**Kick-off: tracked flood drainage pump robot**

Fire brigades and civil protection services want to clear flooded underpasses and underground garages without sending people in. We'll build them a tracked, remotely driven pump vehicle that goes into the water and pushes it out through hoses that it drags behind. We expect to sell 80 a year.

**Pumping.** 900 m³/h at 8 m of head, and up to 12 m at less flow. The brigades' hoses fix the outlets: two Storz DN200 couplings at the stern. It must start in 0.4 m of water and keep drawing down to 0.2 m. Gravel of 20 mm must pass. Fingers must not reach moving blades (ISO 13857). Sites have no power, so it carries energy for at least 4 h at full flow.

**Driving.** 1.5 m/s on the flat. It must climb a wet 20 % concrete ramp while its hoses drag with 3 kN, and clear a 150 mm kerb. If the floor drops away it must float, with its air openings at least 200 mm above the water. When stuck, it must haul itself out with a 20 kN rope pull.

**Control.** By radio, with a wired unit as a fallback. A stop button or a lost radio link must stop everything, even if the controller has failed.

**Tools.** Crews bring 72 MPa hydraulic rescue tools and want to run one from the vehicle.

**Transport.** It rides on the brigades' trailers: at most 2.8 m long, 1.8 m wide, 1.8 m high and 1,600 kg with fuel.

**Environment.** Dirty water, silt, oil films, salt from winter roads, and long storage between call-outs.

**Cost.** This is a premium product. Buyers pay for a machine that starts and keeps running, but they compare tenders, and 80 a year must carry any tooling.

**Means.** We have a special-vehicle builder's shop for sheet, plate, tube, machining, welding, painting and assembly. Foundries, forges, plastics and rubber moulders, stampers, and hydraulics and electronics suppliers are within reach.

**Design reasoning**

**Water sets the power**

900 m³/h is 0.25 m³/s. At 8 m that is 0.25 × 80 kPa = 20 kW in the water. One pump at the flow speed of a 200 mm bore would need 283 mm, with flanges near 340 mm, and then a splitter to feed two outlets. Two pumps of 0.125 m³/s each match the couplings directly, at 4 m/s. At 2,400 rpm and 8 m the specific speed is 2,400 × √0.125 / 8^0.75 ≈ 180, which calls for an axial impeller.

Each shaft needs about 14 kW, or 55 N m. Electric motors of that size would be heavy, and would bring high voltage into water where people may stand. A 22 cm³ hydraulic gear motor gives 22 × 17.5 / 2π = 61 N m at 175 bar before losses, and weighs 6 kg. Each motor takes 56 L/min. Two such flows at 190 bar carry 35 kW of oil power, about 43 kW at the flywheel. Fan and alternator add 3 kW. I take a 48 kW diesel with a tandem gear pump. The margin is only 2 kW, so it stays open: if tests use it up, a larger engine must go in.

**Reaching the last 200 mm**

The pumps lie lengthwise in a tunnel under the hull, 600 wide and 300 high. If I fixed them there with enough ground clearance, their highest intake openings would stand 306 mm above the floor, and they would suck air long before 0.2 m. So both pumps sit in one steel cradle that pivots 315 mm above the ground and drops by 10°. The screen under its suction box then lies level, with every intake opening below 150 mm. The impellers are covered at about 0.31 m, which allows a start in 0.4 m.

A 32/18 mm cylinder at the bow lifts the cradle. Retracting at 50 bar it pulls 550 mm² × 5 MPa = 2.75 kN. The lever is 947 mm raised and 988 mm lowered, so at least 2.6 kN m is available. The cradle needs about 120 kg × 9.81 × 0.6 m = 0.7 kN m. Double-hump hoses join the pumps to the fixed pipes on the pivot line, where 10° costs the hose only 19 mm of stretch at its edge.

The screen has 25 mm squares, and 8 mm slots close to the blades. All openings together give 0.145 m², so water enters at 1.7 m/s.

Each pump's bearing housing and 200 mm impeller bore are one A356 sand casting, turned from both ends. The impeller is investment-cast stainless, turned to 199, which leaves 0.5 mm all round. At 12 m of head it pushes with 0.12 MPa × π × 99.5² = 3.7 kN, so one bearing is an angular contact 7207. Casings are stainless tube with seven welded vanes to take out the swirl.

**Grip on a wet ramp**

I design for 1,420 kg with fuel, or 13.9 kN. The 20 % ramp takes 2.7 kN, the hoses 3 kN and rolling about 1.4 kN: 7.1 kN together.

A sprocket on each side would need one motor with three times the torque, a tensioner, and teeth that gravel can jam. I use six low-pressure tyres, each with its own 250 cm³ orbital motor, and wrap a rubber belt round each three. The tyres add about 0.3 m³ of buoyancy, and their air tensions the belt: it holds them in to 590 mm where they would stand at 610. At 565 N m a wheel, and taking the full 322 mm to the ground as lever, the pull is 6 × 565 / 0.322 = 10.5 kN. The spring-applied brakes hold 640 N m each, more than the 565 the motors are rated for. The price is that tyre drives belt by friction alone.

A side's belt sees 3 × 565 / 0.295 = 5.7 kN. Its fabric breaks at 400 N/mm; across 312 mm less four 9 mm holes that is 110 kN. The lacing, which is weaker, has yet to be worked out. The 176 belt guides a vehicle make 14,000 a year, so they're injection-moulded HDPE, and their steel backing plates are stamped.

The motor shafts shouldn't carry the vehicle. Each wheel turns on an axle in two 32010 taper bearings, inside a ductile iron housing. With three times the static load, 7 kN at the rim's middle puts 7 × 131 / 104 = 8.8 kN on the outer bearing, which is light against its static 88 kN, even with the belt's pull on top. The housing bolts to a ring welded in the 3 mm hull side, bored after welding. Sheet alone would flex there, so a rib stands 80 mm to each side of every hub.

**A hull that floats**

At this volume a hull of laser-cut and bent S235 needs no tooling beyond welding jigs, and takes welded seats wherever a load enters. Boxes over the tracks, watertight up to their decks, hold fuel and silencer and add buoyancy. Up to 905 mm above the ground the hull displaces about 1.06 m³, the boxes 0.25 and the tyres 0.3: 1.6 m³ against 1.42 t. So it floats below that line. The air openings start at 1,180.

A bulkhead, carried on by a baffle in the cover, parts the engine bay from the coolers' hot air. The fan draws through the slotted cover and blows forward through a combined water and oil cooler.

The winch is a bought 20 kN unit on an 8 mm S355 bracket. The rope's line lies close to the lower two M10 bolts, so each takes about 10 kN. They screw into a 25 mm bar inside the stern, and two ribs lead the pull into the frame rails. The bar's holes are blind, so no water enters there. An eye like the four for lifting is welded to the stern in line with the right rib, for the end of a doubled rope: 20 kN puts about 60 MPa into the 8 mm rib behind its 90 mm foot.

**Control and lines**

The valve coils get their 12 V through one chain: start switch, stop button, the hand unit's two relays and the radio receiver's two stop relays. Open any of them and the valves centre, the brakes close and the engine stops, whatever the controller does. The wired unit's switch position bridges the receiver's relays. The hand unit's relays sit in the fuse box and are held closed through the stop button on its top end, as its thin lead can't carry the chain's 15 A. That button works in radio mode too; when the unit is unplugged, the socket's cap closes the circuit. A bought booster feeds two 72 MPa tool couplers on the left box.

Oil hoses run along the hull walls and leave through bulkhead fittings. Those for the pumps pass the tunnel roof 210 to 290 mm behind the pivot and bend freely from there to the cradle.

**Building and servicing it**

Weld the hull, bore seats and pivots, leak-test and paint. Fit the hubs, then lift in the finished cradle from below and pin it. Pipes and fittings follow, then fuel tanks, valves, oil tank, engine, coolers and battery through the deck hatch, then panel and winch. Each track is built flat, wrapped round soft tyres, closed with its lacing pin and tensioned by pumping the tyres up. The cover goes on last. It opens 60° on gas struts for service, and the screen drops out below once its six side screws are undone.

**Against the memo**

- 900 m³/h at 8 m, 12 m at less flow: sized for 8 m; to be tested, with 2 kW of engine in hand. The torque at 12 m must be worked out first, as an axial pump's rises when its flow falls.
- Two Storz DN200 outlets: met.
- Start in 0.4 m: the impellers are covered with almost 90 mm to spare; priming is to be tested. Drawing down to 0.2 m: to be tested. The openings are covered by only 55 mm, and two 4 mm vents, the slot round the spine and the hose bushes leak some air into the box; if the pumps lose their prime, these need flaps and seals.
- 20 mm gravel: the 25 mm squares let it in; its way past the blades and vanes is to be tested. Fingers: met; the squares start more than 130 mm from the blades, where 120 are asked, and the slots 41 mm, where 20 are.
- 4 h: met by calculation, 65 L usable at about 13 L/h gives 5 h.
- 1.5 m/s: met. It needs 48.6 rpm on a 295 mm radius, or 36 L/min a side, and each pump section gives up to 60.
- Ramp: torque met, 10.5 against 7.1 kN. Grip to be tested: the ground must give a friction of 0.42, and wet tyres may slip inside the belt; if they do, it needs lugs on its inside.
- 150 mm kerb: 169 mm under the raised cradle on unloaded tyres; how far they squash must be measured, and the climb tested.
- Floating: openings 275 mm clear by calculation; trim to be worked out and tested. The bilge outlets are lower, at 989 mm, so waves can reach them; their hoses need check valves, which the model lacks.
- 20 kN rope pull: the winch gives it, with a single rope only on the drum's bottom layer, 560 N m / 0.028 m. But 6 mm steel rope breaks at about 20 to 25 kN, so a stronger one must be chosen before release. A full drum gives about 13 kN, so crews must first pay out most of the 20 m. For nearer anchors the vehicle needs a snatch block and a 10 m extension strap, each for 2 × 20 = 40 kN, and shackles to match, none of them in the model yet. The rope's end goes back to the eye at the stern: even a full drum then hauls with 2 × 13 = 26 kN, less friction. The doubled rope reaches less than 10 m, so the strap spans the rest. The bracket and the eye are to be tested, above all with angled pulls.
- Stop: met under radio control and in wired mode. With only the stern panel's stop button and start switch to break the chain in wired mode, someone would have to reach the vehicle, so the hand unit has its own stop button, which opens the chain when it is pressed or its lead tears. A lead torn under water is to be tested, as its wet ends may pass enough current to hold the relays; if so, they must drop out at a higher current.
- 72 MPa tool: met by the bought booster and couplers; the hoses between them are rated for 72 MPa too.
- Size: met, about 2.5 m long, 1.63 m wide, 1.49 m high, or 1.55 m with the transmitter parked on top.
- 1,600 kg: the design estimate is 1,250 kg dry. The larger engine, brakes and suction box may bring it to 1,360, plus 58 kg of fuel. Met at 1,418, or 1,488 if a full oil tank comes on top, but to be weighed.
- Salt, silt and oil: to be tested. The pumps' aluminium bowls sit between stainless parts and may corrode where their coating is worn or turned away; they need zinc anodes, still to be drawn. Oil makes the natural rubber of the belts swell, so they must be washed after use until an oil-resistant rubber is chosen.
- Long storage: not shown; a charger socket must be added, and the tyres' pressure checked regularly, as leaks slacken the tracks.
- Cost: not costed; the tooling must be quoted and spread over 80 a year. Six wheel motors with brakes are the price of having no sprockets.

design.py (build123d, millimetres) builds the pieces and their assembly, and ends with product, the parts list, where each made piece names the folder of its shop programs. Its other words: bodies: what moves as one, the first standing still; joins: how the copies of a body hold; joints: a tree, each at 0 in the pose drawn; stops: copies that meet at the end of a range; loops: pins that close a linkage; couples: gears, screws, belts and cables; followers: pushed along until they touch; rolls: how it runs on the floor; cables: drawn only; order: each copy with the way it comes from, and how far; show: about six seconds of the product at work; along: threaded on before the wire is fixed; pushed: stays until it is moved on; slings: cloth or cord fast to two bodies; yearly: how many are made in a year; spec: the ratings, loads, sizes and flows of such a product; drives: what moves each axis. Part 1 of 6:

FILE: design.py
"""Tracked flood drainage pump robot: x across, +y forward to the intakes, z up."""

import math
from functools import cache

from build123d import *


# ---------------------------------------------------------------- Hull
PLATE, SHEET, HEAVY = 3, 2, 4
HULL_X, DECK_X = 480, 450
WALL_X = HULL_X - PLATE
BELLY, KNEE, NOSE, SHOULDER, DECK = 180, 565, 905, 1196, 1228
STERN = [(-940, BELLY), (-940, KNEE), (-1055, NOSE), (-913, DECK)]
BOW = [(1040, BELLY), (1040, KNEE), (1165, NOSE), (1045, DECK)]
TUNNEL_X, TUNNEL_Z, PORT_OPENING_Z = 300, 480, 452
HATCH_X, HATCH_Y = 428, (-860, 950)
CROSS_TUBE, CROSS_Y = 50, (-620, -280, -30, 350)
RAIL_X, RAIL_W, RAIL_H, RAIL_WALL = 190, 60, 30, 8
RAIL_Z = TUNNEL_Z + PLATE + CROSS_TUBE + RAIL_H
EYE_X, EYE_V, EYE_RISE, EYE_R, EYE_HOLE, EYE_T = 438, 215, 54, 42, 40, 15
CLINCH_HOLE, M6_HOLE, M8_HOLE, M10_HOLE, FITTING_HOLE = 8.7, 6.6, 9, 11, 20.5
PAD, PAD_PITCH = (130, 30, 8), 104
RIB_T, PLATE_RIB, PLATE_RIB_V = 8, (320, 230, 45), 175  # foot, back and height of the ribs behind eyes and lugs
MOTOR_RIB_Y, MOTOR_RIB_TOP, DOUBLER_D, DOUBLER_T, PIVOT_HOLE = 80, 430, 140, 6, 40.4
JOURNAL_FIT, SEAT_FIT = 0.006, 0.01  # on the radius: bearing journals k5, bearing seats M7

# ---------------------------------------------------------------- Side boxes
BOX_Y, BOX_X, BOX_BEVEL = 122, 800, 20
BOX_END = [(942, 698), (1007, 940), (897, 1180)]
BOX_TOP = BOX_END[2][1]
TREAD_X, TREAD_W, TREAD_Y, TREAD_H, TREAD_SKIRT, TREAD_FOOT = 610, 180, (-505, 745), 50, 28, 32
TREAD_SPIKES, TREAD_SCREW_X, CLIP_Y, CLIP_L, CLIP_PITCH = (-50, 650), 70, 240, 130, 100
VENT_Y, VENT_W, BOX_DRAIN, BOX_DRAIN_D = (-100, 700), 130, (-300, 710), 20
FILLER_X, FILLER_Y, BOX_VENT_AT = 640, -610, (-725, 950)
FILLER_THREAD, FILLER_NECK, FILLER_HOLE, FILLER_GAP = 48, 56, 66, 2.5
COUPLER_X, COUPLER_V = (-694, -582), 160
TAIL_X, TAIL_Y, TAIL_D, TAIL_WALL, TAIL_BEND_R, TAIL_ANGLE, TAIL_RISE, TAIL_TIP = 575, 810, 42, 2, 90, 45, 190, 95

# ---------------------------------------------------------------- Cover
COVER_X, COVER_LOW, COVER_TOP = 445, DECK + 4, 1346
COVER_STERN, COVER_BOW, COVER_RAKE = -914, 991, 24
VISOR_X, VISOR_Y, VISOR_Z = 350, -1103, 1294
HOOD_X, HOOD_Y, HOOD_EAVE, HOOD_TOP, HOOD_BEVEL = 400, (-795, 900), 1454, 1490, 24
SLOT, SLOT_PITCH, SLOT_ROWS = (32, 10), (50, 19), 5
MARKER_Z = 1314
HINGE_X, HINGE_Y, HINGE_Z, HINGE_PIN, LUG_T, PIN_PLAY = 300, 1028, 1254, 12, 6, 0.25
STRUT_X, STRUT_FOOT, STRUT_HEAD, STRUT_SEAT_X, STRUT_SEAT_T = 403, (800, 1130), (290, 1270), 414, 8
LATCH_Y, LATCH_PIVOT, LATCH_TRUNNION, LATCH_SCREW_Y, LATCH_SWING = -872, (0, 26), (24, 13), 23, 65
KEEPER_Z, KEEPER_PITCH, KEEPER_SEAT = 1331, 28, (5.5, -17)

# ---------------------------------------------------------------- Wheels and tracks
WHEELBASE, MID_AXLE_Y = 690, 10
AXLE_Y = [MID_AXLE_Y + k * WHEELBASE for k in (-1, 0, 1)]
TYRE_R, BELT_T, LUG_H, BELT_W, TRACK_X = 295, 12, 15, 320, 655
AXLE_Z = TYRE_R + BELT_T + LUG_H
TRACK_LENGTH, TRACK_PITCHES = 4 * WHEELBASE + 2 * math.pi * TYRE_R, 45
TRACK_PITCH = TRACK_LENGTH / TRACK_PITCHES
SPLICE = {-1: 400, 1: -386}  # along the belt, forward from the top of the rear wheel
TRACK_BOLTS, TRACK_HOLE, BACKING, BACKING_R = (61, 127), 9, (100, 34, 2), 4
GUIDE_X, GUIDE_L, GUIDE_H, GUIDE_W, GUIDE_TIP, GUIDE_FOOT, GUIDE_WALL, GUIDE_DRAFT = 158, 106, 120, 46, 26, 15, 3.2, 0.6
GUIDE_R, TRACK_SCREW, TRACK_SCREW_L = 40, 8, 30
NUT_SEAT, NUT_SLOT, PLY_Z, PLY_W = 8, (13.4, 9), (6, 10), BELT_W - 8
LACE_Y, LACE_W, LACE_L, LACE_T, LACE_HOLE, KNUCKLE_R = 24, 36, 300, 5, 5.5, 4
LACE_HOLES = [(44 * k, 8) for k in range(-3, 4)] + [(44 * k + 22, -8) for k in range(-3, 3)]
TREAD_BARS, SPOKES, SPOKE_W = 20, 20, 6
STUD_CIRCLE, STUDS, STUD_SEAT, STUD_L = 114.3, 5, 13, 43  # 5 x 114.3 wheel pattern
SAE_A_SPIGOT, SAE_A_BOLTS, SAE_B_SPIGOT, SAE_B_BOLTS = 82.55, 106.4, 101.6, 146  # SAE J744 flanges
# Along the axle, outward from the hull's side
SEAT_D, SEAT_BORE, SEAT_T, SEAT_SPIGOT, HUB_CIRCLE, HUB_BOLTS = 200, 136, 16, 146, 168, 6
MOTOR_FACE, HUB_FLANGE, HUB_END, AXLE_START, WHEEL_FACE, FLANGE_T, FLANGE_D, DISC_T = 4, 32, 175, 16, 200, 12, 142, 12
INNER_BEARING, OUTER_BEARING, HUB_SEAL, BEARING_W = 34, 138, 162, 20
SPLINES, SPLINE_ROOT, MOTOR_SHAFT, SPLINE_W = 6, 26, 32, 6  # ISO 14
AXLE_BORE_END, AXLE_SPLINE_END, AXLE_COLLAR, RIM_BORE = 82, 68, 68, 60
RIM_MID = TRACK_X - HULL_X

# ---------------------------------------------------------------- Water pumps
PORT_X, PORT_Z, PORT_PLATE, PORT_T, PORT_SCREW_X, PORT_SCREW_Z = 145, 315, (664, 288), 6, 318, (200, 314, 428)
PORT_BAR, PORT_THREAD, PORT_DRILL = (30, 254, 25), 14, 18
COUPLING_D, COUPLING_L, COUPLING_CIRCLE, COUPLING_BOLTS = 274, 78, 236, 6  # Storz DN200
PIPE_D, PIPE_WALL, PIPE_FLANGE_D, PIPE_FLANGE_T, PIPE_HOLE, WELD_HOLE = 206, 3, 256, 8, 210, 214  # DN200
PIPE_BORE, PORT_ORING, PORT_CORD, PORT_GLAND = PIPE_D - 2 * PIPE_WALL, 210, 4, 3.1
PIVOT_Y, PIVOT_D, BUSH_D, PIVOT_SHIM, PIVOT_SPIGOT, HANGER_Y = 100, 20, 25, 3, 10, -220
SLEEVE_GAP, SLEEVE_L, SLEEVE_WALL, SLEEVE_FLANK = 50, 220, 4, 75
# Forward from the pivot
CHEEK_X, CRADLE_T, YOKE_Y, YOKE_H, SPINE_T, SPINE_Z, ROD_PIN = 277, 10, (190, 560), 268, 12, 70, (985, 95)
SPINE_SLOT = SPINE_T + 1.2  # takes plate at its thickest, with the paint
MOUTH = YOKE_Y[1] + CRADLE_T + PIPE_FLANGE_T
NOSE_PLATE, NOSE_T, SCREEN_LOW, SCREEN_SLOPE, SCREEN_LIP, SKID = 928, 6, -140, 10, 32, 6
MESH, MESH_PITCH, GUARD_SLOT, GUARD_PITCH, GUARD_ROWS, SCREEN_SCREWS = 25, 29, (48, 8), (52, 12), 4, (60, 190, 320)
GUARD_END = 6 + GUARD_ROWS * GUARD_PITCH[0]
SCREEN_RIBS, SCREEN_RIB_CLIP = (GUARD_END - GUARD_PITCH[0], GUARD_END + 3 * MESH_PITCH), 5  # each rib stands on a web between two rows of holes
VANES, VANE_L, VANE_R, VANE_ANGLE, VANE_NOSE, VANE_Y, DIFFUSER_D = 7, 115, 90, 45, 6, MOUTH - 10, 102
HOSE_X, HOSE_Z, HOSE_HOLE, ROOF_X, ROOF_Y = 100, 108, 32, 135, (-190, -110)
DRAIN_Z, DRAIN_Y = 35, -150
CYLINDER_PIN, CLEVIS_PIN, CYLINDER_EYE, CYLINDER_LUG_T = (1163, 800), 16, 24, 8
# Aft from the pump motor's face
CARRIER_FLANGE, CARRIER_D, CARRIER_L, BOWL_LIP, BOWL_D, BOWL_FLANGE = 24, 132, 226, 114, 220, 18
STRUTS, STRUT_START, STRUT_T, STRUT_Z, CARRIER_HUB_END = 3, 90, 12, (116, 132, 148), 152
FRONT_BEARING, REAR_BEARING, PUMP_BEARING, CIRCLIP_T, FACE_SEAL, SEAL_FACE = 18.5, 100, (35, 72, 17), 2.5, 123, 141
IMPELLER_AT, IMPELLER_L, IMPELLER_BOSS, IMPELLER_D, BLADES, BLADE_SWEEP, BLADE_T = 155, 66, 38, 199, 4, 80, (8, 5)
INLET_LEAD, OUTLET_LEAD = 145, (300, 200)  # the blades' camber, at root and tip: 450 m3/h at 0.8 bar and 2400 rpm, 1.2 bar at most
PUMP_MOTOR_SHAFT, PUMP_MOTOR_KEY, IMPELLER_KEY, IMPELLER_KEY_L = 19, 6, 8, 32

# ---------------------------------------------------------------- Stern fittings (x, and v up the plate)
PANEL, PANEL_V, PANEL_OPENING = (484, 218), 217, (404, 160)
PANEL_GASKET, PANEL_GAP, SPACER_D = 6, 4, 12  # spacers stop the foam's squeeze at a third
PANEL_SCREWS = [(x, v) for x in (-218, 0, 218) for v in (-95, 95)]
KEY_AT, STOP_AT, SOCKET_AT, DISPLAY_AT = (-158, 40), (-94, 38), (-176, -37), (92, 2)
DISPLAY, DISPLAY_CUT, DISPLAY_SCREWS, BUTTON_HOLE = (186, 152, 16), (150, 124), (168, 136), 22.5
GLAND_AT, GLAND_HOLE, PENDANT_AT, COCK_AT = (-352, 260), 32.5, (335, 196), (-246, 530)
WINCH_Y, WINCH_Z, WINCH_FOOT, WINCH_BOLTS, WINCH_BAR = -1120, 642, 80, (168, 76), (44, 54)  # 168 x 76 winch pattern
BRACKET_W, BRACKET_T, BRACKET_Y, BRACKET_BACK, GUSSET_H, KNEE_X = 240, 8, -1200, 120, 60, 104
BRACKET_BOLTS = [(x, v) for x in (-76, 76) for v in (45, 98)]
BACKER, BACKER_THREAD, BACKER_DRILL = (2 * RAIL_X - RIB_T, 100, 25), 14.5, 19
FAIRLEAD_Z, FAIRLEAD_BOLTS, ROPE_EYE_V = 604, 204, 50
RADIO_AT, RADIO, RADIO_WAIST, RADIO_TOP = (-222, -998), (260, 160), 66, 122

# ---------------------------------------------------------------- Bow fittings (x, and v up the plate)
TILT_BULKHEADS = [(-130, 300), (-180, 300)]
LAMPS, BILGE_OUTLETS = [(s * 250, 215) for s in (1, -1)], [(s * x, 90) for s in (1, -1) for x in (390, 340)]

# ---------------------------------------------------------------- Engine bay
ENGINE_Y, CRANK_Z, ENGINE_FEET, MOUNT_H, MOUNT_PITCH, BELL_L, BELL_CIRCLE = -40, 780, (150, 500), 45, 90, 100, 333
BULKHEAD_Y, FAN_Y, FAN_Z, FAN_D, FAN_GAP = AXLE_Y[2] - MOTOR_RIB_Y - PLATE / 2, 598, 910, 450, 12
COOLER, COOLER_SPLIT, COOLER_PORT, PLENUM, COOLER_CORE, COOLER_SEAL, COOLER_GAP = (720, 580), 120, (305, 220), 46, 80, 9, 6
BOBBINS, BOBBIN_H, COOLANT_D, RETURN_D, STUB_L = (768, 380), 30, 36, 42, 40
HOSE_WAYS, HOSE_WAY, LOOM_WAYS = [(381, 478), (400, 570)], 76, [(440, 745), (-448, 1160)]
OIL_TANK, OIL_TANK_Y, OIL_TANK_BOLTS, OIL_TOP_PORTS = (680, 280, 420), -680, (-156, 156), (220, 0, -220)
SUCTION_X, SUCTION_Z, SUCTION_D, SUCTION_L, OIL_DRAINS, BAFFLE_X = -295, 690, 50, 60, [(-262, -60), (60, 110)], -100
FUEL_TANK, FUEL_TANK_Z, FUEL_SCREWS, FUEL_PORT = (285, 370, 340), 880, (410, 240), (0, -145)
BOSS_D, BOSS_L, BOSS_THREAD, BOSS_SPIGOT = 50, 16, 33, 42
TRAY, TRAY_Y, TRAY_BOLTS = (660, 410), -295, (-190, 190)
VALVE_X, VALVE_SCREWS, VALVE_PITCH, BOOSTER_X, BOOSTER_SCREWS = 210, (120, 330), 42, -90, (120, 260)
BATTERY_X, BATTERY, POST_X, POST_Y, STRAP_W = -322, (315, 175, 190), 110, -55, 40  # EN 50342 case L4
BAY_WINDOW, BAY_WINDOW_Y, BAY_AT, BAY_SCREWS, EXHAUST_Y = (540, 270), 340, (500, 900), (160, 310), 380
WALL_PLATE_AT, WALL_PLATE_SCREWS, WALL_PLATE, HAT_H = (-170, 1030), (400, 180), (350, 220), 25
LOOM_HOLES, LOOM_HOLE = [(-700, 1125), (-650, 1125)], 36
DIVIDER_AT, BILGE_X, BILGE_Y = (-130, 650), 390, (-440, 450)
BOARD, BOARD_R, BOARD_POSTS, BOARD_Z, CASE, CASE_X = (200, 130, 1.6), 3, [(x, y) for x in (-94, 0, 94) for y in (-59, 59)], 12, (230, 160, 62), 35
PLUG_X, PLUG_Y, GLAND_Z = [25 * k - 87.5 for k in range(8)], -44, 40
POWER_UNITS = {"Isolator": -118, "Fuse box": 0, "Contactor": 118}
RECEIVER_X, UNIT_PITCH = -132, 136

UP = (Align.CENTER, Align.CENTER, Align.MIN)
CUT = Mode.SUBTRACT
SIDES = (-1, 1)


# ================================================================ Sketches and features
def outline(points, plane=Plane.XY, radius=0):
    """A closed polygon, its corners rounded if asked."""
    with BuildSketch(plane) as sketch:
        Polygon(*points, align=None)
        if radius:
            fillet(sketch.vertices(), radius)
    return sketch.sketch


def half_section(points):
    """The (r, z) profile of a round piece."""
    return outline(points, Plane.XZ)


def ring_section(bore, outside, z0, z1):
    return half_section([(bore / 2, z0), (outside / 2, z0), (outside / 2, z1), (bore / 2, z1)])


def circles(points, d, plane=Plane.XY):
    with BuildSketch(plane) as sketch:
        with Locations(*points):
            Circle(d / 2)
    return sketch.sketch


def slots(points, size=SLOT, plane=Plane.XY):
    with BuildSketch(plane) as sketch:
        with Locations(*points):
            SlotOverall(*size)
    return sketch.sketch


def squares(points, side, plane=Plane.XY):
    with BuildSketch(plane) as sketch:
        with Locations(*points):
            RectangleRounded(side, side, 3)
    return sketch.sketch


def window(centre, size, radius, plane=Plane.XY):
    with BuildSketch(plane) as sketch:
        with Locations(centre):
            RectangleRounded(*size, radius)
    return sketch.sketch


def hexagon(across_flats, z=0):
    with BuildSketch(Plane.XY.offset(z)) as sketch:
        RegularPolygon(across_flats / 2, 6, major_radius=False)
    return sketch.sketch


def pierce(sketch, depth=6):
    """Cuts a sketch through the sheet that it lies on."""
    normal = sketch.faces()[0].normal_at()
    extrude(sketch.moved(Location(-normal * depth)), amount=2 * depth, dir=normal, clean=False, mode=CUT)


def rod(a, b, d, mode=Mode.ADD):
    """A round bar, or a hole, from a to b."""
    way = Vector(b) - Vector(a)
    extrude(circles([(0, 0)], d, Plane(a, z_dir=way)), amount=way.length, mode=mode)


def block(x, y, z, radius=0, mode=Mode.ADD):
    """A block between two x, two y and two z, its upright edges rounded if asked."""
    corners = [(x[0], y[0]), (x[1], y[0]), (x[1], y[1]), (x[0], y[1])]
    extrude(outline(corners, Plane.XY.offset(z[0]), radius), amount=z[1] - z[0], dir=(0, 0, 1), mode=mode)


def corners(size, centre=(0, 0)):
    return [(centre[0] + a * size[0] / 2, centre[1] + b * size[1] / 2) for a in SIDES for b in SIDES]


def bolt_circle(d, count, start=0):
    return [(d / 2 * math.cos(a), d / 2 * math.sin(a)) for a in (math.radians(start + 360 * k / count) for k in range(count))]


def grid(centre, count, pitch=SLOT_PITCH):
    return [(centre[0] + (i - (count[0] - 1) / 2) * pitch[0], centre[1] + (j - (count[1] - 1) / 2) * pitch[1]) for j in range(count[1]) for i in range(count[0])]


def both(half):
    return (-half, half)


def edges_of(points):
    return list(zip(points, [*points[1:], points[0]]))


def normal_of(points):
    return sum((a.cross(b) for a, b in edges_of(points)), Vector()).normalized()


def inset(points, amounts):
    """A flat polygon with each edge moved in by its own amount."""
    normal, lines = normal_of(points), []
    for (a, b), amount in zip(edges_of(points), amounts):
        way = (b - a).normalized()
        lines.append((a + normal.cross(way) * amount, way))
    return [q if abs(u.cross(v).dot(normal)) < 1e-6 else p + u * ((q - p).cross(v).dot(normal) / u.cross(v).dot(normal)) for (p, u), (q, v) in zip([lines[-1], *lines], lines)]


def fold(facets, t, inside, take=None, radius=None):
    """Sheet metal feature: a base face and its edge flanges, given as the named facets of the outer skin.
    Each facet in take is bent from the first one before it that shares an edge; all other shared edges are welded seams."""
    radius, take = radius or 1.25 * t, take or list(facets)
    skin = {name: [Vector(p) for p in points] for name, points in facets.items()}
    if normal_of(skin[take[0]]).dot(skin[take[0]][0] - Vector(inside)) < 0:
        skin[take[0]].reverse()

    def meets(a, b, other):
        return any({0} in ({round((a - p).length), round((b - q).length)}, {round((a - q).length), round((b - p).length)}) for p, q in edges_of(skin[other]))

    parent = {name: next((o for o in take[:k] if any(meets(a, b, o) for a, b in edges_of(skin[name]))), None) for k, name in enumerate(take)}
    flats, bends = {}, []
    for name in take:
        amounts, normal = [], normal_of(skin[name])
        for k, (a, b) in enumerate(edges_of(skin[name])):
            other = next((o for o in skin if o != name and meets(a, b, o)), None)
            if other is None:
                amounts.append(0)
                continue
            if any((a - p).length + (b - q).length < 1 for p, q in edges_of(skin[other])):
                skin[other].reverse()
            angle = math.atan2(normal.cross(normal_of(skin[other])).dot((b - a).normalized()), normal.dot(normal_of(skin[other])))
            gap = 0.2 if other in take else 0
            if other == parent[name] or parent.get(other) == name:
                amounts.append((radius + t * (angle > 0)) * math.tan(abs(angle) / 2))
                if other != parent[name]:
                    bends.append((name, k, other, angle))
            elif abs(angle - math.pi / 2) < 0.01:
                amounts.append(t + gap if list(skin).index(name) > list(skin).index(other) else 0)
            else:
                amounts.append(max(t * math.tan(angle / 2), 0) + gap)
        flats[name] = inset(skin[name], amounts)
        extrude(Face(Wire.make_polygon(flats[name])), amount=t, dir=-normal)
    for name, k, other, angle in bends:
        (a, b), normal = edges_of(flats[name])[k], normal_of(skin[name])
        way = (b - a).normalized()
        j = next(j for j, (p, q) in enumerate(edges_of(skin[other])) if {0} == {round((p - edges_of(skin[name])[k][1]).length), round((q - skin[name][k]).length)})
        q, p = edges_of(flats[other])[j]
        relief = [1.5 * t * any(n == name and i == (k + e) % len(skin[name]) for n, i, *_ in bends) for e in SIDES]
        a, b = a + way * max((p - a).dot(way), relief[0]), b + way * min((q - b).dot(way), -relief[1])
        axis = Axis(a - normal * (radius + t), way) if angle > 0 else Axis(a + normal * radius, -way)
        revolve(Face(Wire.make_polygon([a, b, b - normal * t, a - normal * t])), axis, math.degrees(abs(angle)))


def band(points, span, along="x"):
    """The facets of a strip whose bends all run along x (points are y, z) or along y (points are x, z)."""
    spot = (lambda s, p: (s, *p)) if along == "x" else (lambda s, p: (p[0], s, p[1]))
    return {k: [spot(span[0], a), spot(span[1], a), spot(span[1], b), spot(span[0], b)] for k, (a, b) in enumerate(zip(points, points[1:]))}


def skirt(name, upper, lower):
    """The facets between two rings of corners."""
    return {f"{name} {k}": [a, b, d, c] for k, ((a, b), (c, d)) in enumerate(zip(edges_of(upper), edges_of(lower)))}


def slope(a, b, out):
    """The plane of an end plate from a up to b: x across, y up the plate, z outward (out: -1 aft, 1 forward)."""
    return Plane((0, *a), x_dir=(-out, 0, 0), z_dir=(0, out * (b[1] - a[1]), -out * (b[0] - a[0])))


def between(a, b, z):
    """The y at height z on the line from a to b."""
    return a[0] + (b[0] - a[0]) * (z - a[1]) / (b[1] - a[1])


LOW_STERN, MID_STERN, TOP_STERN = (slope(a, b, -1) for a, b in zip(STERN, STERN[1:]))
LOW_BOW, MID_BOW, TOP_BOW = (slope(a, b, 1) for a, b in zip(BOW, BOW[1:]))
BOX_STERN = slope(*[(BOX_Y - y, z) for y, z in BOX_END[1:]], -1)
BEVEL = Plane(((HULL_X + DECK_X) / 2, 0, (SHOULDER + DECK) / 2), x_dir=(HULL_X - DECK_X, 0, SHOULDER - DECK), z_dir=(DECK - SHOULDER, 0, HULL_X - DECK_X))
VISOR_CHEEK = {s: Plane((s * (COVER_X + VISOR_X) / 2, (COVER_STERN + VISOR_Y) / 2, MARKER_Z), z_dir=(s * (COVER_STERN - VISOR_Y), VISOR_X - COVER_X, 0)) for s in SIDES}
MOTOR_PORTS = [(-150, 0), (-122, 0)]  # along the axle


# ================================================================ Hull
def hull_skin():
    stern, bow = ([*end[:3], (between(end[2], end[3], SHOULDER), SHOULDER), end[3]] for end in (STERN, BOW))
    skin = {f"side {s}": [(s * HULL_X, *p) for p in stern[:4] + bow[3::-1]] for s in SIDES}
    for name, end in (("stern", stern), ("bow", bow)):
        skin |= {f"{name} {k}": facet for k, facet in band(end[:3], both(HULL_X)).items()}
        half = [(HULL_X, *end[2]), (HULL_X, *end[3]), (DECK_X, *end[4])]
        skin[f"{name} 2"] = half + [(-x, y, z) for x, y, z in half[::-1]]
    skin["deck"] = band([stern[4], bow[4]], both(DECK_X))[0]
    return skin | {f"bevel {s}": [(s * HULL_X, *stern[3]), (s * DECK_X, *stern[4]), (s * DECK_X, *bow[4]), (s * HULL_X, *bow[3])] for s in SIDES}


HULL_MIDDLE = (0, 0, NOSE)
FUEL_CENTRE = (FILLER_Y, FUEL_TANK_Z)
SIDE_NUTS = corners(FUEL_SCREWS, FUEL_CENTRE) + corners(BAY_SCREWS, BAY_AT) + corners(WALL_PLATE_SCREWS, WALL_PLATE_AT)
PORT_SCREWS = [(s * PORT_SCREW_X, z - BELLY) for s in SIDES for z in PORT_SCREW_Z]


@cache
def make_hull_side():
    face = Plane.YZ.offset(HULL_X)
    with BuildPart() as part:
        fold(hull_skin(), PLATE, HULL_MIDDLE, ["side 1"])
        pierce(circles([(y, AXLE_Z) for y in AXLE_Y], SEAT_SPIGOT + 0.5, face))
        pierce(window((FILLER_Y, FUEL_TANK_Z + 10), (FUEL_TANK[1] + 8, FUEL_TANK[2] + 32), 4, face))
        pierce(window((BAY_WINDOW_Y, BAY_AT[1]), BAY_WINDOW, 30, face))
        pierce(circles(SIDE_NUTS, CLINCH_HOLE, face))
        pierce(circles(LOOM_HOLES, LOOM_HOLE, face))
        pierce(circles([BOX_DRAIN], BOX_DRAIN_D, face))  # rain runs from the side box to the bilge pumps
    return part.part


@cache
def make_stern_plate():
    with BuildPart() as part:
        fold(hull_skin(), PLATE, HULL_MIDDLE, ["stern 1", "stern 0", "stern 2"])
        pierce(window((0, 0), (2 * TUNNEL_X, 2 * (PORT_OPENING_Z - BELLY)), 10, LOW_STERN))
        pierce(circles(PORT_SCREWS, M8_HOLE, LOW_STERN))
        pierce(circles([(COCK_AT[0], COCK_AT[1] - BELLY)], FITTING_HOLE, LOW_STERN))
        pierce(circles(BRACKET_BOLTS, M10_HOLE, MID_STERN))
        pierce(window((0, PANEL_V), PANEL_OPENING, 8, TOP_STERN))
        pierce(circles([(x, PANEL_V + v) for x, v in PANEL_SCREWS], CLINCH_HOLE, TOP_STERN))
        pierce(circles([GLAND_AT], GLAND_HOLE, TOP_STERN))
    return part.part


@cache
def make_bow_plate():
    with BuildPart() as part:
        fold(hull_skin(), PLATE, HULL_MIDDLE, ["bow 1", "bow 0", "bow 2"])
        pierce(window((0, 0), (2 * TUNNEL_X, 2 * (TUNNEL_Z - BELLY)), 1.25 * PLATE, LOW_BOW))
        pierce(circles(TILT_BULKHEADS, FITTING_HOLE, MID_BOW))
        pierce(circles(LAMPS + BILGE_OUTLETS, FITTING_HOLE, TOP_BOW))
    return part.part


@cache
def make_hull_floor():  # the pumps lie in its tunnel
    half = [(TUNNEL_X, TUNNEL_Z), (TUNNEL_X, BELLY), (WALL_X, BELLY)]
    with BuildPart() as part:
        fold(band([(-x, z) for x, z in half[::-1]] + half, (STERN[0][0] + PLATE, BOW[0][0] - PLATE), "y"), PLATE, HULL_MIDDLE, [2, 1, 3, 0, 4])
        for s in SIDES:
            pierce(circles([(PIVOT_Y, PORT_Z)], PIVOT_HOLE, Plane.YZ.offset(s * TUNNEL_X)))
        pierce(circles([(x, y) for x in both(ROOF_X) for y in ROOF_Y] + [(0, DRAIN_Y)], FITTING_HOLE, Plane.XY.offset(TUNNEL_Z)))
    return part.part


@cache
def make_deck():
    with BuildPart() as part:
        fold(hull_skin(), PLATE, HULL_MIDDLE, ["deck", "bevel -1", "bevel 1"])
        pierce(window((0, sum(HATCH_Y) / 2), (2 * HATCH_X, HATCH_Y[1] - HATCH_Y[0]), 20, Plane.XY.offset(DECK)))
        for s in SIDES:
            pierce(circles([(0, y) for y in both(LATCH_SCREW_Y)], 6.4, Plane(latch_seat(s))))
    return part.part


@cache
def make_cross_member():
    with BuildPart() as part:
        with BuildSketch(Plane.YZ):
            RectangleRounded(CROSS_TUBE, CROSS_TUBE, 2 * PLATE)
            RectangleRounded(CROSS_TUBE - 2 * PLATE, CROSS_TUBE - 2 * PLATE, PLATE, mode=CUT)
        extrude(amount=WALL_X, both=True)
    return part.part


RAIL_Y, STOOL_L = (STERN[0][0] + PLATE, BULKHEAD_Y), 100
RAIL_HOLES = {
    "oil tank": [OIL_TANK_Y + y for y in OIL_TANK_BOLTS],
    "tray": [TRAY_Y + y for y in TRAY_BOLTS],
    "mounts": [ENGINE_Y + foot + y for foot in ENGINE_FEET for y in both(MOUNT_PITCH / 2)],
}


@cache
def make_rail():
    with BuildPart() as part:
        block(RAIL_Y, both(RAIL_W / 2), (0, RAIL_H))
        block(RAIL_Y, both(RAIL_W / 2 - RAIL_WALL), (RAIL_WALL, RAIL_H), mode=CUT)
        pierce(circles([(y, 0) for row in RAIL_HOLES.values() for y in row], 8), RAIL_WALL)
    return part.part


@cache
def make_battery_stool():
    with BuildPart() as part:
        Box(STOOL_L, RAIL_H, RAIL_H, align=UP)
        tapped_holes([(0, 0)], 8, 6.8, PORT_THREAD, PORT_DRILL, Plane.XY)
    return part.part


BULKHEAD = Plane.XZ.offset(-BULKHEAD_Y)
BULKHEAD_WAYS = [(s * x, z) for s in SIDES for x, z in HOSE_WAYS]


@cache
def make_bulkhead():  # parts the cool engine bay from the coolers' hot air
    half = [(TUNNEL_X + PLATE, TUNNEL_Z + PLATE), (TUNNEL_X + PLATE, MOTOR_RIB_TOP), (WALL_X, MOTOR_RIB_TOP), (WALL_X, SHOULDER - 3), (DECK_X - 2, DECK - HEAVY)]
    half += [(STRUT_X + 15, DECK - HEAVY), (STRUT_X + 15, 1160), (STRUT_X - 29, 1160), (STRUT_X - 29, DECK)]
    plate = [(x, BULKHEAD_Y, z) for x, z in half + [(-x, z) for x, z in half[::-1]]]
    with BuildPart() as part:
        fold({"plate": plate} | band([(BULKHEAD_Y, DECK), (BULKHEAD_Y + 25, DECK)], both(half[-1][0])), PLATE, (0, BOW[0][0], NOSE))
        pierce(circles([(0, FAN_Z)], FAN_D + 2 * FAN_GAP + 20, BULKHEAD))
        pierce(circles(corners([2 * v for v in COOLER_PORT], (0, FAN_Z)), RETURN_D + 14, BULKHEAD))
        pierce(circles(corners(BOBBINS, (0, FAN_Z)), M8_HOLE, BULKHEAD))
        pierce(circles(BULKHEAD_WAYS, HOSE_WAY, BULKHEAD))
        pierce(circles(LOOM_WAYS, LOOM_HOLE, BULKHEAD))
    return part.part


def lug(rise, r, foot, hole, t):
    """A plate with a round end and a hole, standing on z = 0."""
    with BuildSketch(Plane.YZ) as sketch:
        reach, lean = math.hypot(rise, foot / 2), math.atan2(foot / 2, rise)
        turn = lean + math.acos(r / reach)
        y, z = r * math.sin(turn), rise - r * math.cos(turn)
        with BuildLine():
            Polyline((-y, z), (-foot / 2, 0), (foot / 2, 0), (y, z))
            ThreePointArc((y, z), (0, rise + r), (-y, z))
        make_face()
        with Locations((0, rise)):
            Circle(hole / 2, mode=CUT)
    extrude(sketch.sketch, amount=t / 2, both=True)


@cache
def make_lifting_eye():
    with BuildPart() as part:
        lug(EYE_RISE, EYE_R, 90, EYE_HOLE, EYE_T)
    return part.part


CYLINDER_SEAT = MID_BOW.to_local_coords(Vector(0, *CYLINDER_PIN))


@cache
def make_cylinder_lug():
    with BuildPart() as part:
        lug(CYLINDER_SEAT.Z, 20, 70, CLEVIS_PIN, CYLINDER_LUG_T)
    return part.part


@cache
def make_deck_lug():
    with BuildPart() as part:
        lug(HINGE_Z - DECK, 13, 30, HINGE_PIN, LUG_T)
    return part.part


@cache
def make_pad():
    with BuildPart() as part:
        block(both(PAD[0] / 2), both(PAD[1] / 2), (0, PAD[2]), 4)
        pierce(circles([(x, 0) for x in both(PAD_PITCH / 2)], 6), PAD[2])
    return part.part


BACKER_V = sum(v for _, v in BRACKET_BOLTS) / len(BRACKET_BOLTS)


@cache
def make_winch_backer():  # its holes are blind, as they lie under water
    with BuildPart() as part:
        with Locations((0, BACKER_V)):
            Box(*BACKER, align=UP)
        tapped_holes(BRACKET_BOLTS, 10, 8.5, BACKER_THREAD, BACKER_DRILL, Plane.XY)
    return part.part


PORT_BAR_HOLES = [(0, z - PORT_SCREW_Z[1]) for z in PORT_SCREW_Z]


@cache
def make_port_bar():  # its holes are blind, as they lie under water
    with BuildPart() as part:
        Box(*PORT_BAR, align=UP)
        tapped_holes(PORT_BAR_HOLES, 8, 6.8, PORT_THREAD, PORT_DRILL, Plane.XY)
    return part.part


def off_plate(plane, v, z):
    """The (y, z) of a point that lies v up a sloping plate and z off its face."""
    return tuple(plane.from_local_coords((0, v, z)))[1:]


def web(points, t):
    """A plate that stands along the hull, from its (y, z) corners."""
    with BuildPart() as part:
        extrude(outline(points, Plane.YZ), amount=t / 2, both=True)
    return part.part


@cache
def make_stern_rib():  # leads the winch's pull from the backer into a rail
    inner = lambda v, depth: off_plate(MID_STERN, v, -PLATE - depth)
    return web([inner(8, 0), (STERN[1][0] + 10, RAIL_Z), (STERN[1][0] + 68, RAIL_Z), inner(BRACKET_BACK, 50), inner(345, 12), inner(345, 0)], RIB_T)


@cache
def make_plate_rib():
    foot, back, height = PLATE_RIB
    return web([(-foot / 2, 0), (foot / 2, 0), (back / 2, height), (-back / 2, height)], RIB_T)


@cache
def make_motor_rib():  # ties the side to floor and tunnel on each side of a hub; bilge water passes its clipped corners
    x, z = TUNNEL_X + PLATE, BELLY + PLATE
    with BuildPart() as part:
        extrude(outline([(x + 25, z), (WALL_X - 10, z), (WALL_X, z + 10), (WALL_X, MOTOR_RIB_TOP), (x, MOTOR_RIB_TOP), (x, z + 25)]), amount=HEAVY / 2, both=True)
        pierce(window((x, PORT_Z), (92, 64), 8))  # clears the pivot boss
    return part.part


@cache
def make_pivot_doubler():
    with BuildPart() as part:
        revolve(ring_section(PIVOT_HOLE, DOUBLER_D, 0, DOUBLER_T), Axis.Z)
    return part.part


@cache
def make_pipe_hanger():
    with BuildPart() as part:
        top = TUNNEL_Z - PORT_Z
        half = [(TUNNEL_X, BELLY + 8 - PORT_Z), (TUNNEL_X, top - 8), (TUNNEL_X - 8, top)]
        extrude(outline(half + [(-x, y) for x, y in half[::-1]]), amount=HEAVY)
        pierce(circles([(x, 0) for x in both(PORT_X)], PIPE_HOLE))
    return part.part


# ================================================================ Side boxes
def box_skin(s):
    ring = [Vector(0, BOX_Y - y, z) for y, z in BOX_END[::-1]] + [Vector(0, BOX_Y + y, z) for y, z in BOX_END]
    root, edge = ([p + Vector(s * x, 0, 0) for p in ring] for x in (HULL_X, BOX_X - BOX_BEVEL))
    face = [p + Vector(s * BOX_X, 0, 0) for p in inset(ring, [BOX_BEVEL] * 6)]
    return {"face": face} | skirt("bevel", face, edge) | skirt("wall", edge, root)


def box_middle(s):
    return (s * TRACK_X, BOX_Y, NOSE)


@cache
def make_box_face():
    with BuildPart() as part:
        fold(box_skin(1), SHEET, box_middle(1), ["face", *(f"bevel {k}" for k in range(6))])
    return part.part


def box_shell(s):
    with BuildPart() as part:
        fold(box_skin(s), SHEET, box_middle(s), [f"wall {k}" for k in (2, 1, 3, 0, 4)])
        if s < 0:
            pierce(circles([(x, COUPLER_V) for x in COUPLER_X], FITTING_HOLE, BOX_STERN))
    return part.part


@cache
def make_left_box_shell():
    return box_shell(-1)


@cache
def make_right_box_shell():
    return box_shell(1)


TREAD_SCREWS = [(x, y) for x in both(TREAD_SCREW_X) for y in (TREAD_Y[0] - TREAD_FOOT / 2, TREAD_Y[1] + TREAD_FOOT / 2)]
CLIP_X, CLIP_FOOT = TREAD_X + TREAD_W / 2, 34
CLIP_SCREWS = [(CLIP_FOOT - 12, y) for y in both(CLIP_PITCH / 2)]


def tread_screws(s):
    return [(s * TREAD_X + x, y) for x, y in TREAD_SCREWS] + [(s * (CLIP_X + x), CLIP_Y + y) for x, y in CLIP_SCREWS]


def box_deck(s):
    top = Plane.XY.offset(BOX_TOP)
    with BuildPart() as part:
        fold(box_skin(s), SHEET, box_middle(s), ["wall 5"])
        pierce(window((s * TREAD_X, sum(VENT_Y) / 2), (VENT_W, VENT_Y[1] - VENT_Y[0]), 20, top))
        pierce(circles(tread_screws(s), CLINCH_HOLE, top))
        pierce(circles([(s * FILLER_X, FILLER_Y)], FILLER_HOLE, top))
        pierce(circles([(s * TAIL_X, TAIL_Y)], TAIL_D + 6 if s < 0 else FITTING_HOLE, top))
        if s < 0:
            pierce(circles([BOX_VENT_AT], FITTING_HOLE, top))
    return part.part


@cache
def make_left_box_deck():
    return box_deck(-1)


@cache
def make_right_box_deck():
    return box_deck(1)


@cache
def make_deck_grille():
    (y0, y1), x, low = TREAD_Y, TREAD_W / 2, TREAD_H - TREAD_SKIRT
    skin = band([(y0 - TREAD_FOOT, SHEET), (y0, SHEET), (y0, TREAD_H), (y1, TREAD_H), (y1, SHEET), (y1 + TREAD_FOOT, SHEET)], both(x))
    spikes = [p for y in TREAD_SPIKES for p in ((y - 30, low), (y - 3, 0), (y + 3, 0), (y + 30, low))]
    skin |= {f"side {s}": [(s * x, *p) for p in [(y1 - 3, TREAD_H - 5), (y1, TREAD_H), (y0, TREAD_H), (y0 + 3, TREAD_H - 5), (y0 + 3, low), *spikes, (y1 - 3, low)]] for s in SIDES}
    with BuildPart() as part:
        fold(skin, SHEET, (0, 0, 0), [2, "side -1", "side 1", 1, 3, 0, 4])
        pierce(slots(grid(((y0 + y1) / 2, 0), (24, 7)), plane=Plane((0, 0, TREAD_H), x_dir=(0, 1, 0))), 3)
        pierce(circles(TREAD_SCREWS, M6_HOLE), 3)
    return part.part


@cache
def make_grille_clip():
    with BuildPart() as part:
        fold(band([(0, TREAD_H), (0, 0), (CLIP_FOOT, 0)], both(CLIP_L / 2), "y"), SHEET, (9, 0, 9))
        pierce(circles(CLIP_SCREWS, M6_HOLE), 3)
    return part.part


# ================================================================ Cover
def cover_skin():
    def ring(z, bow, visor_z):
        half = [(COVER_X, bow, z), (COVER_X, COVER_STERN, z), (VISOR_X, VISOR_Y, visor_z)]
        return half + [(-x, y, z) for x, y, z in half[::-1]]

    top, low = ring(COVER_TOP, COVER_BOW + COVER_RAKE, COVER_TOP), ring(COVER_LOW, COVER_BOW, VISOR_Z)
    return {"top": top} | skirt("wall", top, low) | {"soffit": low[1:5]}


COVER_MIDDLE = (0, 0, VISOR_Z)
COVER_FRONT = slope((COVER_BOW, COVER_LOW), (COVER_BOW + COVER_RAKE, COVER_TOP), 1)
SOFFIT, SOFFIT_SCREW = slope((COVER_STERN, COVER_LOW), (VISOR_Y, VISOR_Z), -1), (-350, 164)
KEEPER_HOLES = [(LATCH_Y + y, KEEPER_Z) for y in both(KEEPER_PITCH / 2)]


@cache
def make_cover_skirt():
    rows = (COVER_LOW + COVER_TOP) / 2 - 1
    vents = [(y, z) for y, z in grid((65, rows), (36, SLOT_ROWS)) if abs(y - STRUT_HEAD[0]) > SLOT_PITCH[0] or z > rows]  # blank beside the struts' heads
    with BuildPart() as part:
        fold(cover_skin(), SHEET, COVER_MIDDLE, ["top", *(f"wall {k}" for k in (1, 3, 2, 5, 0, 4))])
        pierce(window((0, sum(HOOD_Y) / 2), (2 * HOOD_X - 30, HOOD_Y[1] - HOOD_Y[0] - 30), 20, Plane.XY.offset(COVER_TOP)))
        block(both(HOOD_X - SHEET), (BULKHEAD_Y + 1, BULKHEAD_Y + 5), (COVER_TOP - PLATE, COVER_TOP), mode=CUT)  # for the baffle
        for s in SIDES:
            pierce(slots(vents, plane=Plane.YZ.offset(s * COVER_X)), 3)
            pierce(circles(KEEPER_HOLES, 4.5, Plane.YZ.offset(s * COVER_X)), 3)
            pierce(circles([(0, 0)], FITTING_HOLE, VISOR_CHEEK[s]), 3)
        pierce(slots(grid((0, 57), (11, SLOT_ROWS)), plane=COVER_FRONT), 3)
        pierce(circles([(0, (VISOR_Z + COVER_TOP) / 2)], 14, Plane.XZ.offset(-VISOR_Y)), 3)
    return part.part


@cache
def make_visor_soffit():
    with BuildPart() as part:
        fold(cover_skin(), SHEET, COVER_MIDDLE, ["soffit"])
        pierce(slots([p for row in range(8) for p in grid((0, 28 + row * SLOT_PITCH[1]), (16 - row % 2 - 2 * (row > 3), 1))], plane=SOFFIT), 3)
        pierce(circles([SOFFIT_SCREW], 6.4, SOFFIT), 3)
    return part.part


HOOD_MID, HOOD_ROWS = sum(HOOD_Y) / 2, (COVER_TOP + HOOD_EAVE) / 2 - 1


def hood_skin():
    def ring(z, step):
        return [(x, y, z) for x, y in ((HOOD_X - step, HOOD_Y[1] - step), (HOOD_X - step, HOOD_Y[0] + step), (step - HOOD_X, HOOD_Y[0] + step), (step - HOOD_X, HOOD_Y[1] - step))]

    top, eave = ring(HOOD_TOP, HOOD_BEVEL), ring(HOOD_EAVE, 0)
    walls = skirt("wall", eave, ring(COVER_TOP, 0))
    return {"top": top} | skirt("bevel", top, eave) | {name: walls[name] for name in ("wall 0", "wall 2", "wall 1", "wall 3")}


@cache
def make_hood_roof():
    with BuildPart() as part:
        fold(hood_skin(), SHEET, COVER_MIDDLE, ["top", *(f"bevel {k}" for k in range(4))])
        pierce(slots(grid((0, (BULKHEAD_Y + HOOD_Y[1] - HOOD_BEVEL) / 2), (7, 12), (102, SLOT_PITCH[1])), (96, 14), Plane.XY.offset(HOOD_TOP)), 3)  # the hot air's outlet
    return part.part


@cache
def make_cover_baffle():  # carries the bulkhead on up to the roof
    skirt_x, hood_x, ledge, top = COVER_X - SHEET, HOOD_X - SHEET - 0.5, COVER_TOP - SHEET, HOOD_TOP - SHEET
    half = [(skirt_x, COVER_LOW + 1), (skirt_x, ledge - 3), (skirt_x - 3, ledge), (hood_x, ledge), (hood_x, HOOD_EAVE - 1), (hood_x - HOOD_BEVEL, top)]
    with BuildPart() as part:
        extrude(outline(half + [(-x, z) for x, z in half[::-1]], BULKHEAD.offset(-SHEET)), amount=SHEET, dir=(0, 1, 0))
    return part.part


@cache
def make_hood_side():
    with BuildPart() as part:
        fold(hood_skin(), SHEET, COVER_MIDDLE, ["wall 0"])
        pierce(slots(grid((HOOD_MID, HOOD_ROWS), (33, SLOT_ROWS)), plane=Plane.YZ.offset(HOOD_X)), 3)
    return part.part


@cache
def make_hood_end():
    with BuildPart() as part:
        fold(hood_skin(), SHEET, COVER_MIDDLE, ["wall 1"])
        pierce(slots(grid((0, HOOD_ROWS), (15, SLOT_ROWS)), plane=Plane.XZ.offset(-HOOD_Y[0])), 3)
    return part.part


HINGE_SEAT = COVER_FRONT.to_local_coords(Vector(0, HINGE_Y, HINGE_Z))


@cache
def make_cover_lug():
    with BuildPart() as part:
        lug(HINGE_SEAT.Z, 14, 50, HINGE_PIN, LUG_T)
    return part.part


@cache
def make_cover_knee():  # backs a hinge lug
    top, inner = COVER_TOP - SHEET, lambda v, depth=0: off_plate(COVER_FRONT, v, -SHEET - depth)
    return web([inner(4), inner(104), (COVER_BOW + 12, top), (HOOD_Y[1] - 10, top), (HOOD_Y[1] - 10, top - 12), inner(4, 12)], LUG_T)


@cache
def make_hull_strut_bracket():
    height = WALL_X - STRUT_SEAT_X
    half = [(55, height), (55, STRUT_SEAT_T), (100, STRUT_SEAT_T)]
    with BuildPart() as part:
        fold(band([(-x, z) for x, z in half[::-1]] + half, both(20), "y"), STRUT_SEAT_T, (0, 0, 0), [2, 1, 3, 0, 4])
        pierce(circles([(0, 0)], 8, Plane.XY.offset(height)), STRUT_SEAT_T)
    return part.part


@cache
def make_cover_strut_bracket():
    with BuildPart() as part:
        lug(COVER_TOP - SHEET - STRUT_HEAD[1], 14, 200, 8, STRUT_SEAT_T)
    return part.part


BUFFER_L, BUFFER_W = COVER_BOW - COVER_STERN - 20, 14


@cache
def make_cover_buffer():  # the slotted cover lies on two rubber strips
    with BuildPart() as part:
        block(both(BUFFER_W / 2), both(BUFFER_L / 2), (0, COVER_LOW - DECK))
    return part.part


def pin_profile(d, grip, groove, clip):
    """A headed pin with a groove for an E-clip (DIN 6799); the head stands on z = 0."""
    r, end = (d - PIN_PLAY) / 2, -grip - clip - 4
    return [(0, end), (r - 1, end), (r, end + 1), (r, -grip - clip), (groove / 2, -grip - clip), (groove / 2, -grip), (r, -grip), (r, 0), (d / 2 + 3, 0), (d / 2 + 3, 3.5), (d / 2 + 2.5, 4), (0, 4)]


HINGE_GRIP, CLEVIS_GRIP = 3 * LUG_T + 2.5, CYLINDER_EYE + 2 * CYLINDER_LUG_T + 1.5
HINGE_PIN_PROFILE, CLEVIS_PIN_PROFILE = pin_profile(HINGE_PIN, HINGE_GRIP, 9, 1.15), pin_profile(CLEVIS_PIN, CLEVIS_GRIP, 12, 1.35)


def turned(profile):
    with BuildPart() as part:
        revolve(half_section(profile), Axis.Z)
    return part.part


@cache
def make_hinge_pin():
    return turned(HINGE_PIN_PROFILE)


@cache
def make_clevis_pin():
    return turned(CLEVIS_PIN_PROFILE)


STRUT_L = math.dist(STRUT_FOOT, STRUT_HEAD)


def eye(z, d, hole, width):
    """The eye at an end of a strut or cylinder, about x."""
    rod((-width / 2, 0, z), (width / 2, 0, z), d)
    rod((-width, 0, z), (width, 0, z), hole, CUT)


@cache
def make_strut_rod():
    with BuildPart() as part:
        rod((0, 0, 0), (0, 0, 310), 9.8)
        eye(0, 20, 8.2, 9.6)
    return part.part


@cache
def make_strut_tube():
    with BuildPart() as part:
        revolve(half_section([(5, STRUT_L - 500), (10, STRUT_L - 500), (11, STRUT_L - 498), (11, STRUT_L - 24), (4.5, STRUT_L - 18), (4.5, STRUT_L), (0, STRUT_L), (0, 325), (5, 325)]), Axis.Z)
        eye(STRUT_L, 20, 8.2, 9.6)
    return part.part


@cache
def make_strut_stud():
    with BuildPart() as part:
        revolve(half_section([(0, -STRUT_SEAT_T), (4, -STRUT_SEAT_T), (4, 16.2), (3, 16.2), (3, 16.95), (4, 16.95), (4, 19), (3.4, 20), (0, 20)]), Axis.Z)
        extrude(hexagon(13), amount=6)
    return part.part


def latch_seat(s):
    """The middle of the deck's bevel under a latch: x down the bevel, z off it."""
    return Pos(0, LATCH_Y, 0) * Rot(0, 0, 90 - 90 * s) * BEVEL.location


LATCH_FOOT = BEVEL.from_local_coords((LATCH_TRUNNION[0], 0, LATCH_TRUNNION[1]))
LATCH_REACH = Vector(COVER_X + KEEPER_SEAT[0], 0, KEEPER_Z + KEEPER_SEAT[1]) - LATCH_FOOT


@cache
def make_latch_base():
    u, n = LATCH_PIVOT
    with BuildPart() as part:
        block((-18, 18), both(30), (0, 2), 5)
        block((0, 38), both(15), (0, 2), 3)
        for y in both(14):
            extrude(outline([(-17, 1), (17, 1), (u + 6, n + 7), (u - 6, n + 7)], Plane.XZ.offset(y)), amount=1, both=True)
        rod((u, -16, n), (u, 16, n), 5.2, CUT)
        pierce(circles([(0, y) for y in both(LATCH_SCREW_Y)], 5.5), 3)
    return part.part


@cache
def make_latch_lever():
    (u, n), (tu, tn) = LATCH_PIVOT, LATCH_TRUNNION
    with BuildPart() as part:
        for s in SIDES:
            extrude(outline([(u - 6, n - 2), (tu - 4, 4), (30, 2), (38, 2), (58, 12), (58, 20), (34, 16), (u + 3, n + 6), (u - 4, n + 5)], Plane.XZ.offset(s * 11.2)), amount=1.5, both=True)
            rod((u, s * 10, n), (u, s * 15.5, n), 5)
        block((50, 58), both(11), (12, 15))
        rod((tu, -14, tn), (tu, 14, tn), 5.2, CUT)
    return part.part

@cache
def make_latch_grip():
    with BuildPart() as part:
        extrude(outline([(58, 11), (84, 18), (106, 34), (102, 40), (80, 27), (58, 21)], Plane.XZ), amount=14, both=True)
        block((50, 92), both(7), (0, 50), 6, CUT)
    return part.part


@cache
def make_latch_loop():
    top = LATCH_REACH.length
    with BuildPart() as part:
        rod((0, -9.4, 0), (0, 9.4, 0), 9)
        rod((0, -12.6, 0), (0, 12.6, 0), 5)
        rod((0, 0, 0), (0, 0, top - 45), 5.4)
        with BuildSketch(Plane.YZ):
            add(outline([(0, top - 60), (27, top + 2.5), (-27, top + 2.5)], radius=7))
            add(outline([(0, top - 47), (19, top - 2.5), (-19, top - 2.5)], radius=3), mode=CUT)
        extrude(amount=2, both=True)
    return part.part


@cache
def make_latch_keeper():
    x, z = KEEPER_SEAT
    with BuildPart() as part:
        extrude(outline([(-22, 8), (22, 8), (22, -6), (6, z - 6), (-6, z - 6), (-22, -6)], Plane.YZ, 3), amount=2, dir=(1, 0, 0))
        extrude(outline([(1, z - 6), (x + 6, z - 6), (x + 6, z + 1), (x + 3.4, z + 1), (x + 3.4, z - 3.2), (1, z - 3.2)], Plane.XZ), amount=5, both=True)
        pierce(circles([(y, 0) for y in both(KEEPER_PITCH / 2)], 4.5, Plane.YZ), 3)
    return part.part


@cache
def make_marker_lamp():
    return turned([(0, -18), (10, -18), (10, 0), (16, 0), (16, 3), (12, 5), (0, 6)])


# ================================================================ Wheel hubs
SEAT_PROFILE = [(SEAT_BORE / 2, -2), (SEAT_SPIGOT / 2, -2), (SEAT_SPIGOT / 2, 0), (SEAT_D / 2, 0), (SEAT_D / 2, SEAT_T), (SEAT_BORE / 2 + 1, SEAT_T), (SEAT_BORE / 2, SEAT_T - 1)]
HUB_HOLES = bolt_circle(HUB_CIRCLE, HUB_BOLTS)
MOTOR_BOLTS = bolt_circle(SAE_A_BOLTS, 2, 90)
ORING_Z, ORING_CORD, ORING_ROOT, ORING_GROOVE = 9, 3, 131.2, 4


@cache
def make_motor_seat():  # a side's three are bolted to one jig beam while they are welded, and bored afterwards
    with BuildPart() as part:
        revolve(half_section(SEAT_PROFILE), Axis.Z)
        pierce(circles(HUB_HOLES, 10), SEAT_T)
    return part.part


HUB_PILOT, CUP_R, CONE_R = SEAT_BORE / 2 - 0.04, 40 - SEAT_FIT, 25 + JOURNAL_FIT
HUB_BACK = [(HUB_PILOT - 1, MOTOR_FACE), (HUB_PILOT, MOTOR_FACE + 1), (HUB_PILOT, SEAT_T), (96, SEAT_T)]
HUB_FRONT = [(96, HUB_FLANGE), (71, HUB_FLANGE), (69, HUB_FLANGE + 2), (69, HUB_FLANGE + 8), (66, HUB_FLANGE + 14), (54, HUB_FLANGE + 28), (51, HUB_END)]
HUB_INNER_BORE = [(SAE_A_SPIGOT / 2 + 0.5, MOTOR_FACE), (SAE_A_SPIGOT / 2, MOTOR_FACE + 0.5), (SAE_A_SPIGOT / 2, INNER_BEARING - 3), (CUP_R, INNER_BEARING - 1), (CUP_R, INNER_BEARING + BEARING_W), (36.5, INNER_BEARING + BEARING_W)]
HUB_OUTER_BORE = [(43.5, HUB_END), (42.5, HUB_END - 1), (42.5, HUB_SEAL), (40.5, HUB_SEAL), (CUP_R, HUB_SEAL - 1), (CUP_R, OUTER_BEARING), (36.5, OUTER_BEARING)]
MOTOR_THREAD, MOTOR_DRILL = 24, 30


@cache
def make_hub_housing():
    with BuildPart() as part:
        revolve(half_section(HUB_BACK + HUB_FRONT + HUB_OUTER_BORE + HUB_INNER_BORE[::-1]), Axis.Z)
        revolve(ring_section(ORING_ROOT, SEAT_D, ORING_Z - ORING_GROOVE / 2, ORING_Z + ORING_GROOVE / 2), Axis.Z, mode=CUT)
        pierce(circles(HUB_HOLES, M10_HOLE), HUB_FLANGE)
        tapped_holes(MOTOR_BOLTS, 12, 10.2, MOTOR_THREAD, MOTOR_DRILL, Plane.XY.offset(MOTOR_FACE))
    return part.part


def tapped_holes(points, d, core, thread, depth, plane):
    """Blind tapped holes that run along the plane's z, each with the drill's point."""
    hole = [(0, 0), (d / 2, 0), (d / 2, thread), (core / 2, thread), (core / 2, depth), (0, depth + 0.3 * core)]
    for x, y in points:
        origin = plane.from_local_coords((x, y))
        revolve(outline(hole, Plane(origin, x_dir=plane.x_dir, z_dir=-plane.y_dir)), Axis(origin, plane.z_dir), mode=CUT)


AXLE_SHOULDER, AXLE_NECK, AXLE_END = OUTER_BEARING + BEARING_W, WHEEL_FACE - FLANGE_T, WHEEL_FACE + 10
AXLE_THREAD_END, WHEEL_PILOT = INNER_BEARING + 1, RIM_BORE / 2 - 0.05  # the pilot centres the flange and the wheel
AXLE_INNER = [(23, AXLE_START), (24, AXLE_START + 1), (24, INNER_BEARING + 3.5), (CONE_R, INNER_BEARING + 4.5), (CONE_R, AXLE_SHOULDER), (29, AXLE_SHOULDER), (30, AXLE_SHOULDER + 3), (30, HUB_END + 1), (AXLE_COLLAR / 2, HUB_END + 7), (AXLE_COLLAR / 2, AXLE_NECK)]
AXLE_RELIEF = [(CONE_R + 0.2, INNER_BEARING + BEARING_W + 2), (24.7, INNER_BEARING + BEARING_W + 5), (24.7, OUTER_BEARING - 5), (CONE_R + 0.2, OUTER_BEARING - 2)]
AXLE_OUTER = [(WHEEL_PILOT - 2, AXLE_END), (WHEEL_PILOT, AXLE_END - 2), (WHEEL_PILOT, AXLE_NECK), (AXLE_COLLAR / 2, AXLE_NECK)]
AXLE_BORE = [(SPLINE_ROOT / 2 + 1, AXLE_START), (SPLINE_ROOT / 2, AXLE_START + 1), (SPLINE_ROOT / 2, AXLE_BORE_END), (0, AXLE_BORE_END)]  # H7


def spline_teeth(z, play=0):
    with BuildSketch(Plane.XY.offset(z)) as sketch:
        for k in range(SPLINES // 2):
            Rectangle(MOTOR_SHAFT - play, SPLINE_W, rotation=360 * k / SPLINES)
    return sketch.sketch


@cache
def make_axle():
    with BuildPart() as part:
        revolve(half_section(AXLE_INNER + AXLE_OUTER[-2::-1] + [(0, AXLE_END)] + AXLE_BORE[::-1]), Axis.Z)
        revolve(half_section(AXLE_RELIEF), Axis.Z, mode=CUT)
        extrude(spline_teeth(AXLE_START), amount=AXLE_SPLINE_END - AXLE_START, mode=CUT)
    return part.part


STUD_HOLES, FLANGE_BORE = bolt_circle(STUD_CIRCLE, STUDS, 180 / SPOKES), RIM_BORE + 0.2


@cache
def make_axle_flange():  # faced and reamed after it is welded to its axle
    with BuildPart() as part:
        revolve(ring_section(FLANGE_BORE, FLANGE_D, 0, FLANGE_T), Axis.Z)
        pierce(circles(STUD_HOLES, STUD_SEAT), FLANGE_T)
    return part.part
